Hello,

We build pick-and-place robots that load cover glass and polished sheet into a coating line. We need a flat vacuum suction cup for their grippers. Our present cups leave faint rings that show up after coating, and thin glass bows into them.

Each cup must lift 1.75 kg straight up at 60 kPa below the air outside, with a safety factor of 2. At 90 kPa below it should hold 48 N square to the work and 42 N along it, and the cup must not come apart below 96 N. Some panels are curved, down to a radius of 50 mm. When the vacuum comes on, the work may rise by no more than 2 mm. It must leave no visible mark, and thin glass must stay flat.

The tool has hollow M5 studs, thread to ISO 965, which reach 5 mm past a sealing washer 9 mm across. They stand 36 mm apart, and neighbouring cups must not touch. From mounting face to work we have 18 mm. Our fitters use 13 mm open spanners and tighten to 1.5 N m. The arm is fast, so please stay under 8 g per cup.

The line runs at 5 to 60 °C, and cups are wiped with alcohol. We want a million picks from each, and whatever wears out should be replaceable without buying the rest again.

We expect to take 20,000 a year and want to pay no more than 5 euros each. The maker should be an ordinary supplier of automation components, with lathes and machining centres, presses for plastics and rubber, its own toolroom, sheet-metal work, and outside firms for castings, plating, anodising and heat treatment.

Regards,
Gripper purchasing

**Design reasoning**

**What the cup has to do**

- Lift: 1.75 kg × 9.81 × 2 = 34.3 N at 60 kPa. This needs 34.3 / 0.060 = 572 mm², a circle of 27 mm.
- Full vacuum: 48 / 0.090 = 533 mm², or 26 mm. The lift at 60 kPa therefore sets the size.
- Staying together: 96 N through every joint between lip and stud.
- Sideways: 42 N, by friction on the work.

**Layout and grip**

1. **One shallow cup, no bellows.** A bellows follows curves well. But a fold 5 mm high with two 1.5 mm walls closes by 2 mm, which uses the whole permitted rise before the lip moves. It would also bring a 16 mm cup to 21 mm, against 18 mm allowed. A shallow cone with a flexible lip should be enough for a radius of 50 mm.

2. **A lip 32 mm across.** The sealing land runs from 30 to 31.6 mm. Sealed at its inner edge, the cup holds 707 mm² × 0.060 = 42 N. A 28 mm cup with the same lip would, sealed in the same way, hold 32 N, which is too little. In use, the 3 mm of lip below the stop height flattens from its 25° slope to 3.3 mm, so the cup spreads to 32.6 mm. That clears its neighbour at 36 mm pitch.

3. **Eight cleats as the stop.** An open dish would leave thin glass unsupported across its whole width. Eight radial cleats, 2.6 mm wide, have soles 1.4 mm above the relaxed lip. The soles end the stroke and give friction sideways. They are flat from 15 to 24 mm across, so the largest unsupported circle is the 15 mm in the middle. The sectors between them stay open to the lip, and are over 2 mm wide at their narrowest.

4. **Soles that rise inward.** Inside 15 mm the soles climb at 15°, by 0.6 mm at their inner ends. On convex work, soles flat all the way in would land there first and prop the body up. I design for a radius of 44 mm.

5. **A thin lip on a thicker body.** The lip grows from about 0.36 mm at the land's outer edge to 0.85 mm at its root, so it bends first. The body is 1.4 to 1.6 mm thick and carries the pressure.

**A soft cup that leaves no trace**

6. **Clear TPU, about 81 Shore A, without fillers or plasticisers.** Silicone can leave a film that spoils coating, and common black rubbers carry soot and oils. Cast polyurethane would also be clean, but it occupies a mould while it cures. At 20,000 a year and 5 euros, injection moulding wins. The mould parts at the lip's outer edge, clear of the land. Two slides form the waist, and the gate sits on the collar.

**Holding soft to hard**

7. **A barbed spigot, not a bonded insert.** Moulding the cup onto metal would save an assembly step, but every worn lip would then scrap the metal. The cup snaps over a spigot 8.5 mm across. Its neck is moulded with an 8 mm bore and a 2.2 mm wall, so it is squeezed by 0.25 / 2.2 = 11 % and seals without glue or an O-ring.

8. **A 9.3 mm barb with a square back.** It stands 0.4 mm a side beyond the spigot and 0.65 mm beyond the free bore. A 20° lead-in lets it enter. It travels 0.3 mm past its ledge, so the neck can close behind it before the head lands. At 96 N the back, with its rounded edge, bears on 11.2 mm², or 8.6 MPa, which is high for a soft material. The wall between ledge and waist is 1.9 mm thick. Over its 64 mm² the same load gives 1.5 MPa. Both corners there have R0.5.

9. **A stiff ring round the neck.** The barb needs the bore to open from 8 to 9.3 mm, only 16 %, and a bare neck could open the same way under load. An acetal ring of 12.4 mm bore, 14 mm outside and 2 mm high lies just above the barb and prevents this. I estimate 2.2 MPa outward as the barb passes: 2.2 × 12.4 / (2 × 0.8) = 17 MPa, against a yield near 65 MPa. A split ring would go on more easily but would carry no hoop load. The closed ring should pass, as the folded collar has a section of 115 mm² and the bore 121 mm². That spares only 5 %, so it has to be tried on moulded parts; if it jams, the collar must be smaller.

**Meeting the stud**

10. **An aluminium fitting.** Tightening to 1.5 N m pulls with about 1.5 / (0.2 × 0.005) = 1,500 N. Over 5 mm of thread that is 1,500 / (π × 5 × 5) = 19 MPa, held for months at up to 60 °C. A plastic thread would creep and loosen the washer. Brass would hold, but 1.1 cm³ of it weighs 9.4 g and breaks the 8 g limit alone. In 6061-T6 the fitting weighs 3.0 g. Black anodising protects the surface.

11. **One drill for thread and air.** The 4.2 mm tap drill runs right through, so the air bore costs no extra tool. The M5 port is 7 mm deep and takes the 5 mm stud. The flat face is 10 mm across for the 9 mm washer, and the flats are 12.8 mm apart for the 13 mm spanner.

12. **A spigot that stays off the glass.** Its tip is 3 mm above the relaxed lip. On flat work, with the head down by an estimated 1.6 mm at full vacuum, 1.4 mm remains. Round the 4.2 mm bore this leaves π × 4.2 × 1.4 = 18 mm² for air, more than the bore's 14 mm². Convex work comes closer to the tip, so the clearance there has to be tested, and the spigot shortened if it is too small.

**How each piece is made**

- Cup: injection moulded. The core forms the underside, cleats, recess and bore. The neck's lead-in strips off the core over its slope.
- Ring: injection moulded in a two-plate tool, gated on an end face, where the collar or the shoulder hides the mark.
- Fitting: turned, drilled and tapped from bar in one chucking. The flats are milled, then it is tumbled and anodised black.
- Bought parts: none. Stud, washer and vacuum supply belong to the tool, and there are no cables or hoses.

**Assembly and replacement**

1. Inspect the lip and stand the cup on its cleats, with the lip free.
2. Hook the ring under one side of the collar, tilted by 60°. Fold the far side of the collar inward and swing the ring down into the waist. At the maker's, a two-gripper station does this.
3. Wet the barb with alcohol, never grease, and press the fitting in until the head meets the collar. I estimate about 40 N.
4. Check the 16 mm height and test for leaks on glass.
5. In service, pull the worn cup off with its ring. Fold the worn collar, take the ring off and fit it to the new cup by hand, as in step 2. Press the new cup on wet. The fitting stays on the tool, and spare cups are sold without a ring.

**Check against the brief**

- Pitch 36 mm: met, 32.6 mm with the lip spread.
- Height 18 mm: met, 16 mm, which leaves 2 mm for the washer.
- Mass 8 g: met, rated 5.3 g.
- Stud, washer and spanner: met in thread (M5, ISO 965 class 6H), face and width across flats. The head is only 6 mm high, so whether a thick spanner clears the soft collar is to be tested.
- Tightening to 1.5 N m: met, 19 MPa in the aluminium thread against a shear yield near 160 MPa.
- 1.75 kg with a factor of 2: to be tested. The 42 N assumes sealing at 30 mm. If the flattened lip sealed only at 24 mm, 27 N would remain. The vacuum must reach 27 mm; if it doesn't, the lip needs channels across its underside, which aren't in the model yet.
- 48 N at 90 kPa: to be tested. The same two cases give 64 and 41 N; a seal at 27 mm gives 52 N.
- 42 N sideways: to be tested. It needs a friction coefficient of 0.66 to 1.03 for those two cases. Below 0.66 even the wider seal slips, and the cup, which is one moulding with its soles, needs a material with more grip.
- 96 N without coming apart: to be tested. I estimate 98 to 129 N across the tolerances of cup and barb, so the margin is thin at the low end. Heat is not in that range: test at 60 °C too, and deepen the barb's catch if it lets go.
- Radius 50 mm: to be tested. I estimate 11 N to close the lip on radius 44 mm without suction.
- Rise under 2 mm: to be tested. The soles stand at 1.4 mm, and on flat work I expect 1.6 mm at full vacuum because the body gives. Curved work may use up the whole 2 mm; if it takes more, the soles must stand lower.
- No marks, and thin glass flat: to be tested on the customer's glass.
- 5 to 60 °C and alcohol wiping: to be tested, for grip of the neck after long heat and for the TPU's resistance to the alcohol.
- A million picks: to be tested. The waist's root is the most strained place.
- Replaceable wearing part: met for the fitting, which stays. The ring is kept too, if step 5 can move it to the new cup. With the spigot out, the collar folds to π × (14.5² − 8²) / 4 = 115 mm² at best, against the ring's bore of π × 12.4² / 4 = 121 mm². Whether a fitter can do this by hand is to be tested; if not, a ring has to be bought with each cup. The hand force to remove a cup is to be tested. By the estimate above a straight pull takes 98 to 129 N, so a pulling tool may have to be designed.
- 20,000 a year at 5 euros: not costed. Moulding, the single chucking, the shared drill and the glueless joint serve it; the two-gripper station adds to the cost.

Two trade-offs remain. A dry barb will not seat, so wetting is a compulsory step. Fitting the closed ring takes a two-gripper station at the maker's, and skill in service.

design.py (build123d, millimetres) builds the pieces and their assembly, and ends with product, the parts list, where each made piece names the folder of its shop programs. Its other words: bodies: what moves as one, the first standing still; joins: how the copies of a body hold; joints: a tree, each at 0 in the pose drawn; order: each copy with the way it comes from, and how far; show: about six seconds of the product at work; stands: false if it is held, hung or bolted down; mounted: what a wall, door or bench holds; flexes: a piece that bends as the hinge; part_of: the larger machine; carries: the load of its use; yearly: how many are made in a year; spec: the ratings, loads, sizes and flows of such a product; turn: leaves its place by turning; tools: tool points with their payload.

FILE: design.py
"""Flat mark-free vacuum cup, 32 mm, on an M5 female fitting."""
import math

from build123d import *


# Cup, from the lip inward and upward; heights are from the plane of the relaxed lip
LIP_D = 32
LIP_EDGE_Z = 0.3
LAND_OUTER_D = 31.6  # the flat land that seals on the work
LAND_INNER_D = 30
LIP_ROOT_D = 24.6
LIP_ROOT_Z = 2.2
STEP_D = 23
STEP_Z = 3.2
BODY_TOP_D = 17.3
BODY_TOP_Z = 4.7
BLEND_R = 2.5
SHOULDER_D = 16
SHOULDER_Z = 6
WAIST_D = 12.4  # also the bore of the ring, wide enough for the folded collar to pass
WAIST_ROOT_R = 0.5  # also on both edges of the ring's bore, as its lead-in either way up
COLLAR_D = 14.5  # as moulded; the spigot swells it by about 0.4, which is not drawn
COLLAR_H = 2
COLLAR_EDGE_R = 0.1
UNDERSIDE_ANGLE = 25
NECK_BORE_D = 8  # as moulded, so drawn into the spigot; the neck seals by 11 % squeeze between spigot and ring
NECK_LEAD_IN = 0.75  # opens the mouth wider than the barb
CATCH_DROP = 0.5  # the ledge for the barb lies below the waist's root, which leaves 1.9 of wall between the two
RECESS_D = 9.5  # room for the barb under the ledge, open to the underside
RECESS_R = 0.5

# Cleats: their soles end the stroke and take the shear, and the sectors between them carry the vacuum out to the lip
STROKE = 1.4  # the height of the soles
CLEATS = 8
CLEAT_W = 2.6
CLEAT_INNER_D = 10.5
SOLE_INNER_D = 15  # the soles are flat down to here
SOLE_RISE_ANGLE = 15  # further in they rise, so that the body bends over work of radius 44 and the lip closes on it
CLEAT_DRAFT = 3
CUP_TURN = -3.5  # cleats to spanner flats; the cup works at any angle on its spigot

# Neck ring: lies just above the barb, and keeps the neck from widening over it
RING_D = 14
RING_H = 2
RING_TILT = 60  # at which it is hooked under the collar to go on

# Fitting; heights are from the underside of the head
HEAD_D = 15
HEAD_H = 6
HEAD_CONE_H = 1.5
SEAL_FACE_D = 10  # takes the sealing washer of the tool's M5 stud
FLATS = 12.8  # for a 13 mm spanner, ISO 691
PORT_D = 5  # M5, ISO 965 class 6H; the thread is drawn plain, at its major diameter
PORT_PITCH = 0.8
PORT_DEPTH = 7
PORT_MOUTH_D = 5.2  # a chamfer that keeps the tap's burr off the sealing face
PORT_MOUTH_ANGLE = 90
AIR_BORE_D = 4.2  # the M5 tap drill, right through
SPIGOT_D = 8.5
OVERTRAVEL = 0.3  # of the barb past the ledge, so that the squeezed neck closes behind it before the head lands
BARB_D = 9.3  # catches 0.65 a side, squeezes the neck by 30 % as it passes the ring, goes in wet with 40 N and holds 110 N
BARB_L = 2.2
BARB_LAND = 0.3
BARB_ANGLE = 20  # lead-in; the back is square
BARB_EDGE_R = 0.2  # where the ledge bears
BARB_NOSE_R = 0.5
EDGE_BREAK = 0.1  # under the head

# Ratings
VACUUM_BAR = 0.9  # below the air outside
PULL_N = 48  # square to the work, at that vacuum
SHEAR_N = 42  # along the work
PULL_OFF_N = 2 * PULL_N  # the cup stays on its barb
PAYLOAD_KG = 1.75  # 34.5 N at -60 kPa, with a safety factor of 2


def tan(degrees):
    return math.tan(math.radians(degrees))


COLLAR_Z = SHOULDER_Z + RING_H
CUP_H = COLLAR_Z + COLLAR_H
HEIGHT = CUP_H + HEAD_H
CATCH_Z = SHOULDER_Z - CATCH_DROP
SHANK_L = CUP_H - CATCH_Z + OVERTRAVEL
SPIGOT_L = SHANK_L + BARB_L
BARB_TIP_D = BARB_D - 2 * (BARB_L - BARB_LAND) * tan(BARB_ANGLE)
VAULT_Z = (LAND_INNER_D - RECESS_D) / 2 * tan(UNDERSIDE_ANGLE)


def make_cup():
    """Lip, body, cleats, neck and collar in one moulding, relaxed."""
    bore, recess = NECK_BORE_D / 2, RECESS_D / 2
    upright = (Align.CENTER, Align.CENTER, Align.MIN)
    with BuildPart() as cup:
        # Cleats, trimmed to a cone that lies inside the wall
        with BuildSketch(Plane.XY.offset(STROKE)):
            with PolarLocations((CLEAT_INNER_D + LAND_INNER_D) / 4, CLEATS):
                SlotOverall((LAND_INNER_D - CLEAT_INNER_D) / 2, CLEAT_W)
        extrude(amount=VAULT_Z - STROKE, taper=-CLEAT_DRAFT)
        Cone(LAND_OUTER_D / 2, 0, LAND_OUTER_D / 2 * tan(UNDERSIDE_ANGLE), align=upright, mode=Mode.INTERSECT)

        # The rise of the soles' inner ends
        with Locations((0, 0, STROKE)):
            Cone(SOLE_INNER_D / 2, 0, SOLE_INNER_D / 2 * tan(SOLE_RISE_ANGLE), align=upright, mode=Mode.SUBTRACT)

        # Wall: underside, lip, step, body, blend, shoulder, waist, collar, and the bore with its ledge and recess for the barb
        with BuildSketch(Plane.XZ) as section:
            with BuildLine():
                skirt = Polyline((recess, VAULT_Z), (LAND_INNER_D / 2, 0), (LAND_OUTER_D / 2, 0), (LIP_D / 2, LIP_EDGE_Z),
                                 (LIP_ROOT_D / 2, LIP_ROOT_Z), (STEP_D / 2, STEP_Z), (BODY_TOP_D / 2, BODY_TOP_Z))
                blend = RadiusArc(skirt @ 1, (SHOULDER_D / 2, SHOULDER_Z), BLEND_R)
                neck = Polyline(blend @ 1, (WAIST_D / 2, SHOULDER_Z), (WAIST_D / 2, COLLAR_Z), (COLLAR_D / 2, COLLAR_Z),
                                (COLLAR_D / 2, CUP_H), (bore + NECK_LEAD_IN, CUP_H), (bore, CUP_H - NECK_LEAD_IN), (bore, CATCH_Z))
                Polyline(neck @ 1, (recess, CATCH_Z), skirt @ 0)
            make_face()
            fillet(section.vertices().filter_by(lambda v: math.isclose(v.X, WAIST_D / 2)), WAIST_ROOT_R)
            fillet(section.vertices().filter_by(lambda v: math.isclose(v.X, COLLAR_D / 2)), COLLAR_EDGE_R)
            fillet(section.vertices().filter_by(lambda v: math.isclose(v.Y, CATCH_Z)).sort_by(Axis.X)[-1], RECESS_R)
        revolve(axis=Axis.Z)
    return cup.part


def make_neck_ring():
    """A stiff hoop that lies in the cup's waist."""
    with BuildPart() as ring:
        with BuildSketch():
            Circle(RING_D / 2)
            Circle(WAIST_D / 2, mode=Mode.SUBTRACT)
        extrude(amount=RING_H)
        fillet(ring.edges().filter_by(GeomType.CIRCLE).group_by(SortBy.RADIUS)[0], WAIST_ROOT_R)
    return ring.part


def make_fitting():
    """Coned head with two spanner flats and the M5 port, on a barbed spigot."""
    with BuildPart() as fitting:
        # Turned body
        with BuildSketch(Plane.XZ) as section:
            Polygon((0, -SPIGOT_L), (BARB_TIP_D / 2, -SPIGOT_L), (BARB_D / 2, -SHANK_L - BARB_LAND), (BARB_D / 2, -SHANK_L),
                    (SPIGOT_D / 2, -SHANK_L), (SPIGOT_D / 2, 0), (HEAD_D / 2, 0), (HEAD_D / 2, HEAD_H - HEAD_CONE_H),
                    (SEAL_FACE_D / 2, HEAD_H), (0, HEAD_H), align=None)
            chamfer(section.vertices().group_by(Axis.X)[-1].sort_by(Axis.Y)[0], EDGE_BREAK)
            fillet(section.vertices().filter_by(lambda v: math.isclose(v.X, BARB_D / 2)).sort_by(Axis.Y)[-1], BARB_EDGE_R)
            fillet(section.vertices().group_by(Axis.Y)[0].sort_by(Axis.X)[-1], BARB_NOSE_R)
        revolve(axis=Axis.Z)

        # Air bore and port
        with Locations((0, 0, HEAD_H)):
            Hole(AIR_BORE_D / 2)
            CounterSinkHole(PORT_D / 2, PORT_MOUTH_D / 2, PORT_DEPTH, PORT_MOUTH_ANGLE)

        # Spanner flats
        with BuildSketch():
            with GridLocations(0, HEAD_D, 1, 2):
                Rectangle(HEAD_D, HEAD_D - FLATS)
        extrude(amount=HEAD_H, mode=Mode.SUBTRACT)
    return fitting.part


if __name__ == "__main__":
    assembly = Compound(children=[
        Location((0, 0, 0), (0, 0, CUP_TURN)) * make_cup(),  # Cup-1
        Location((0, 0, SHOULDER_Z)) * make_neck_ring(),  # Neck ring-1
        Location((0, 0, CUP_H)) * make_fitting(),  # Fitting-1
    ])

# The cup is passive: it has no motor, cable or board. Its supply is the vacuum of the tool's ejector, through the M5 port.
product = {
    "name": "Flat mark-free vacuum cup 32 mm, M5 female",
    "yearly": 20000,
    "part_of": "vacuum gripper of a pick-and-place robot",
    "pieces": {
        "Cup": {"folder": "cup", "material": "TPU", "finish": "clear"},
        "Neck ring": {"folder": "neck_ring", "material": "acetal (POM)", "finish": "#c3cc20 plastic"},
        "Fitting": {"folder": "fitting", "material": "aluminium 6061-T6", "finish": "black anodised"},
    },
    "bodies": {"lip": ["Cup-1"], "head": ["Fitting-1", "Neck ring-1"]},
    "joins": [["Fitting-1", "Cup-1", "snap"],
              ["Neck ring-1", "Cup-1", "snap"]],  # caught between collar and shoulder, and tight once the spigot swells the neck
    # Nothing slides: the lip flattens until the cleats land on the work, and is its own return spring
    # The lip also spreads to 32.6 mm, bends to work of radius 44 mm and gives a little in shear; these have no joint
    "joints": [{"name": "compression", "type": "slide", "on": "lip", "moves": "head", "at": [0, 0, LIP_ROOT_Z / 2], "axis": [0, 0, -1],
                "range": [0, STROKE], "flexes": "Cup-1"}],
    "tools": [{"on": "Cup-1", "at": [0, 0, 0], "payload_kg": PAYLOAD_KG}],
    "order": [
        {"put": ["Cup-1"]},
        # One gripper hooks the tilted ring under the collar and swings it down; the other's finger folds the collar's far side in, to pass
        {"put": ["Neck ring-1"], "turn": {"at": [-RING_D / 2, 0, SHOULDER_Z], "axis": [0, -1, 0], "angle": RING_TILT},
         "from": [-1, 0, 0], "travel": RING_D},
        {"put": ["Fitting-1"], "from": [0, 0, 1], "travel": CUP_H},  # wetted with alcohol, and pressed until the barb snaps in under the ring
    ],
    "show": 2 * [{"move": {"compression": STROKE}, "seconds": 0.8}, {"move": {"compression": STROKE}, "seconds": 1.2},
                 {"move": {"compression": 0}, "seconds": 0.6}, {"move": {"compression": 0}, "seconds": 0.4}],
    "stands": False,
    "mounted": ["Fitting-1"],  # screwed to the robot's tool, which carries it about
    "carries": [{"on": ["Cup-1"], "newtons": PULL_N}],
    "spec": {
        "size": [LIP_D, LIP_D, HEIGHT],
        "grams": 5.3,
        "mates": [["Fitting-1", "M5"]],
        "loads": [{"on": "Cup-1", "newtons": PULL_OFF_N, "way": [0, 0, -1]}, {"on": "Cup-1", "newtons": SHEAR_N, "way": [1, 0, 0]}],
        # The pressure is a vacuum, given by its size: the walls are pressed inward
        "flows": [{"of": "air", "bar": VACUUM_BAR, "in": [0, 0, STROKE], "out": [0, 0, HEIGHT - PORT_PITCH], "bore": 4}],
    },
}
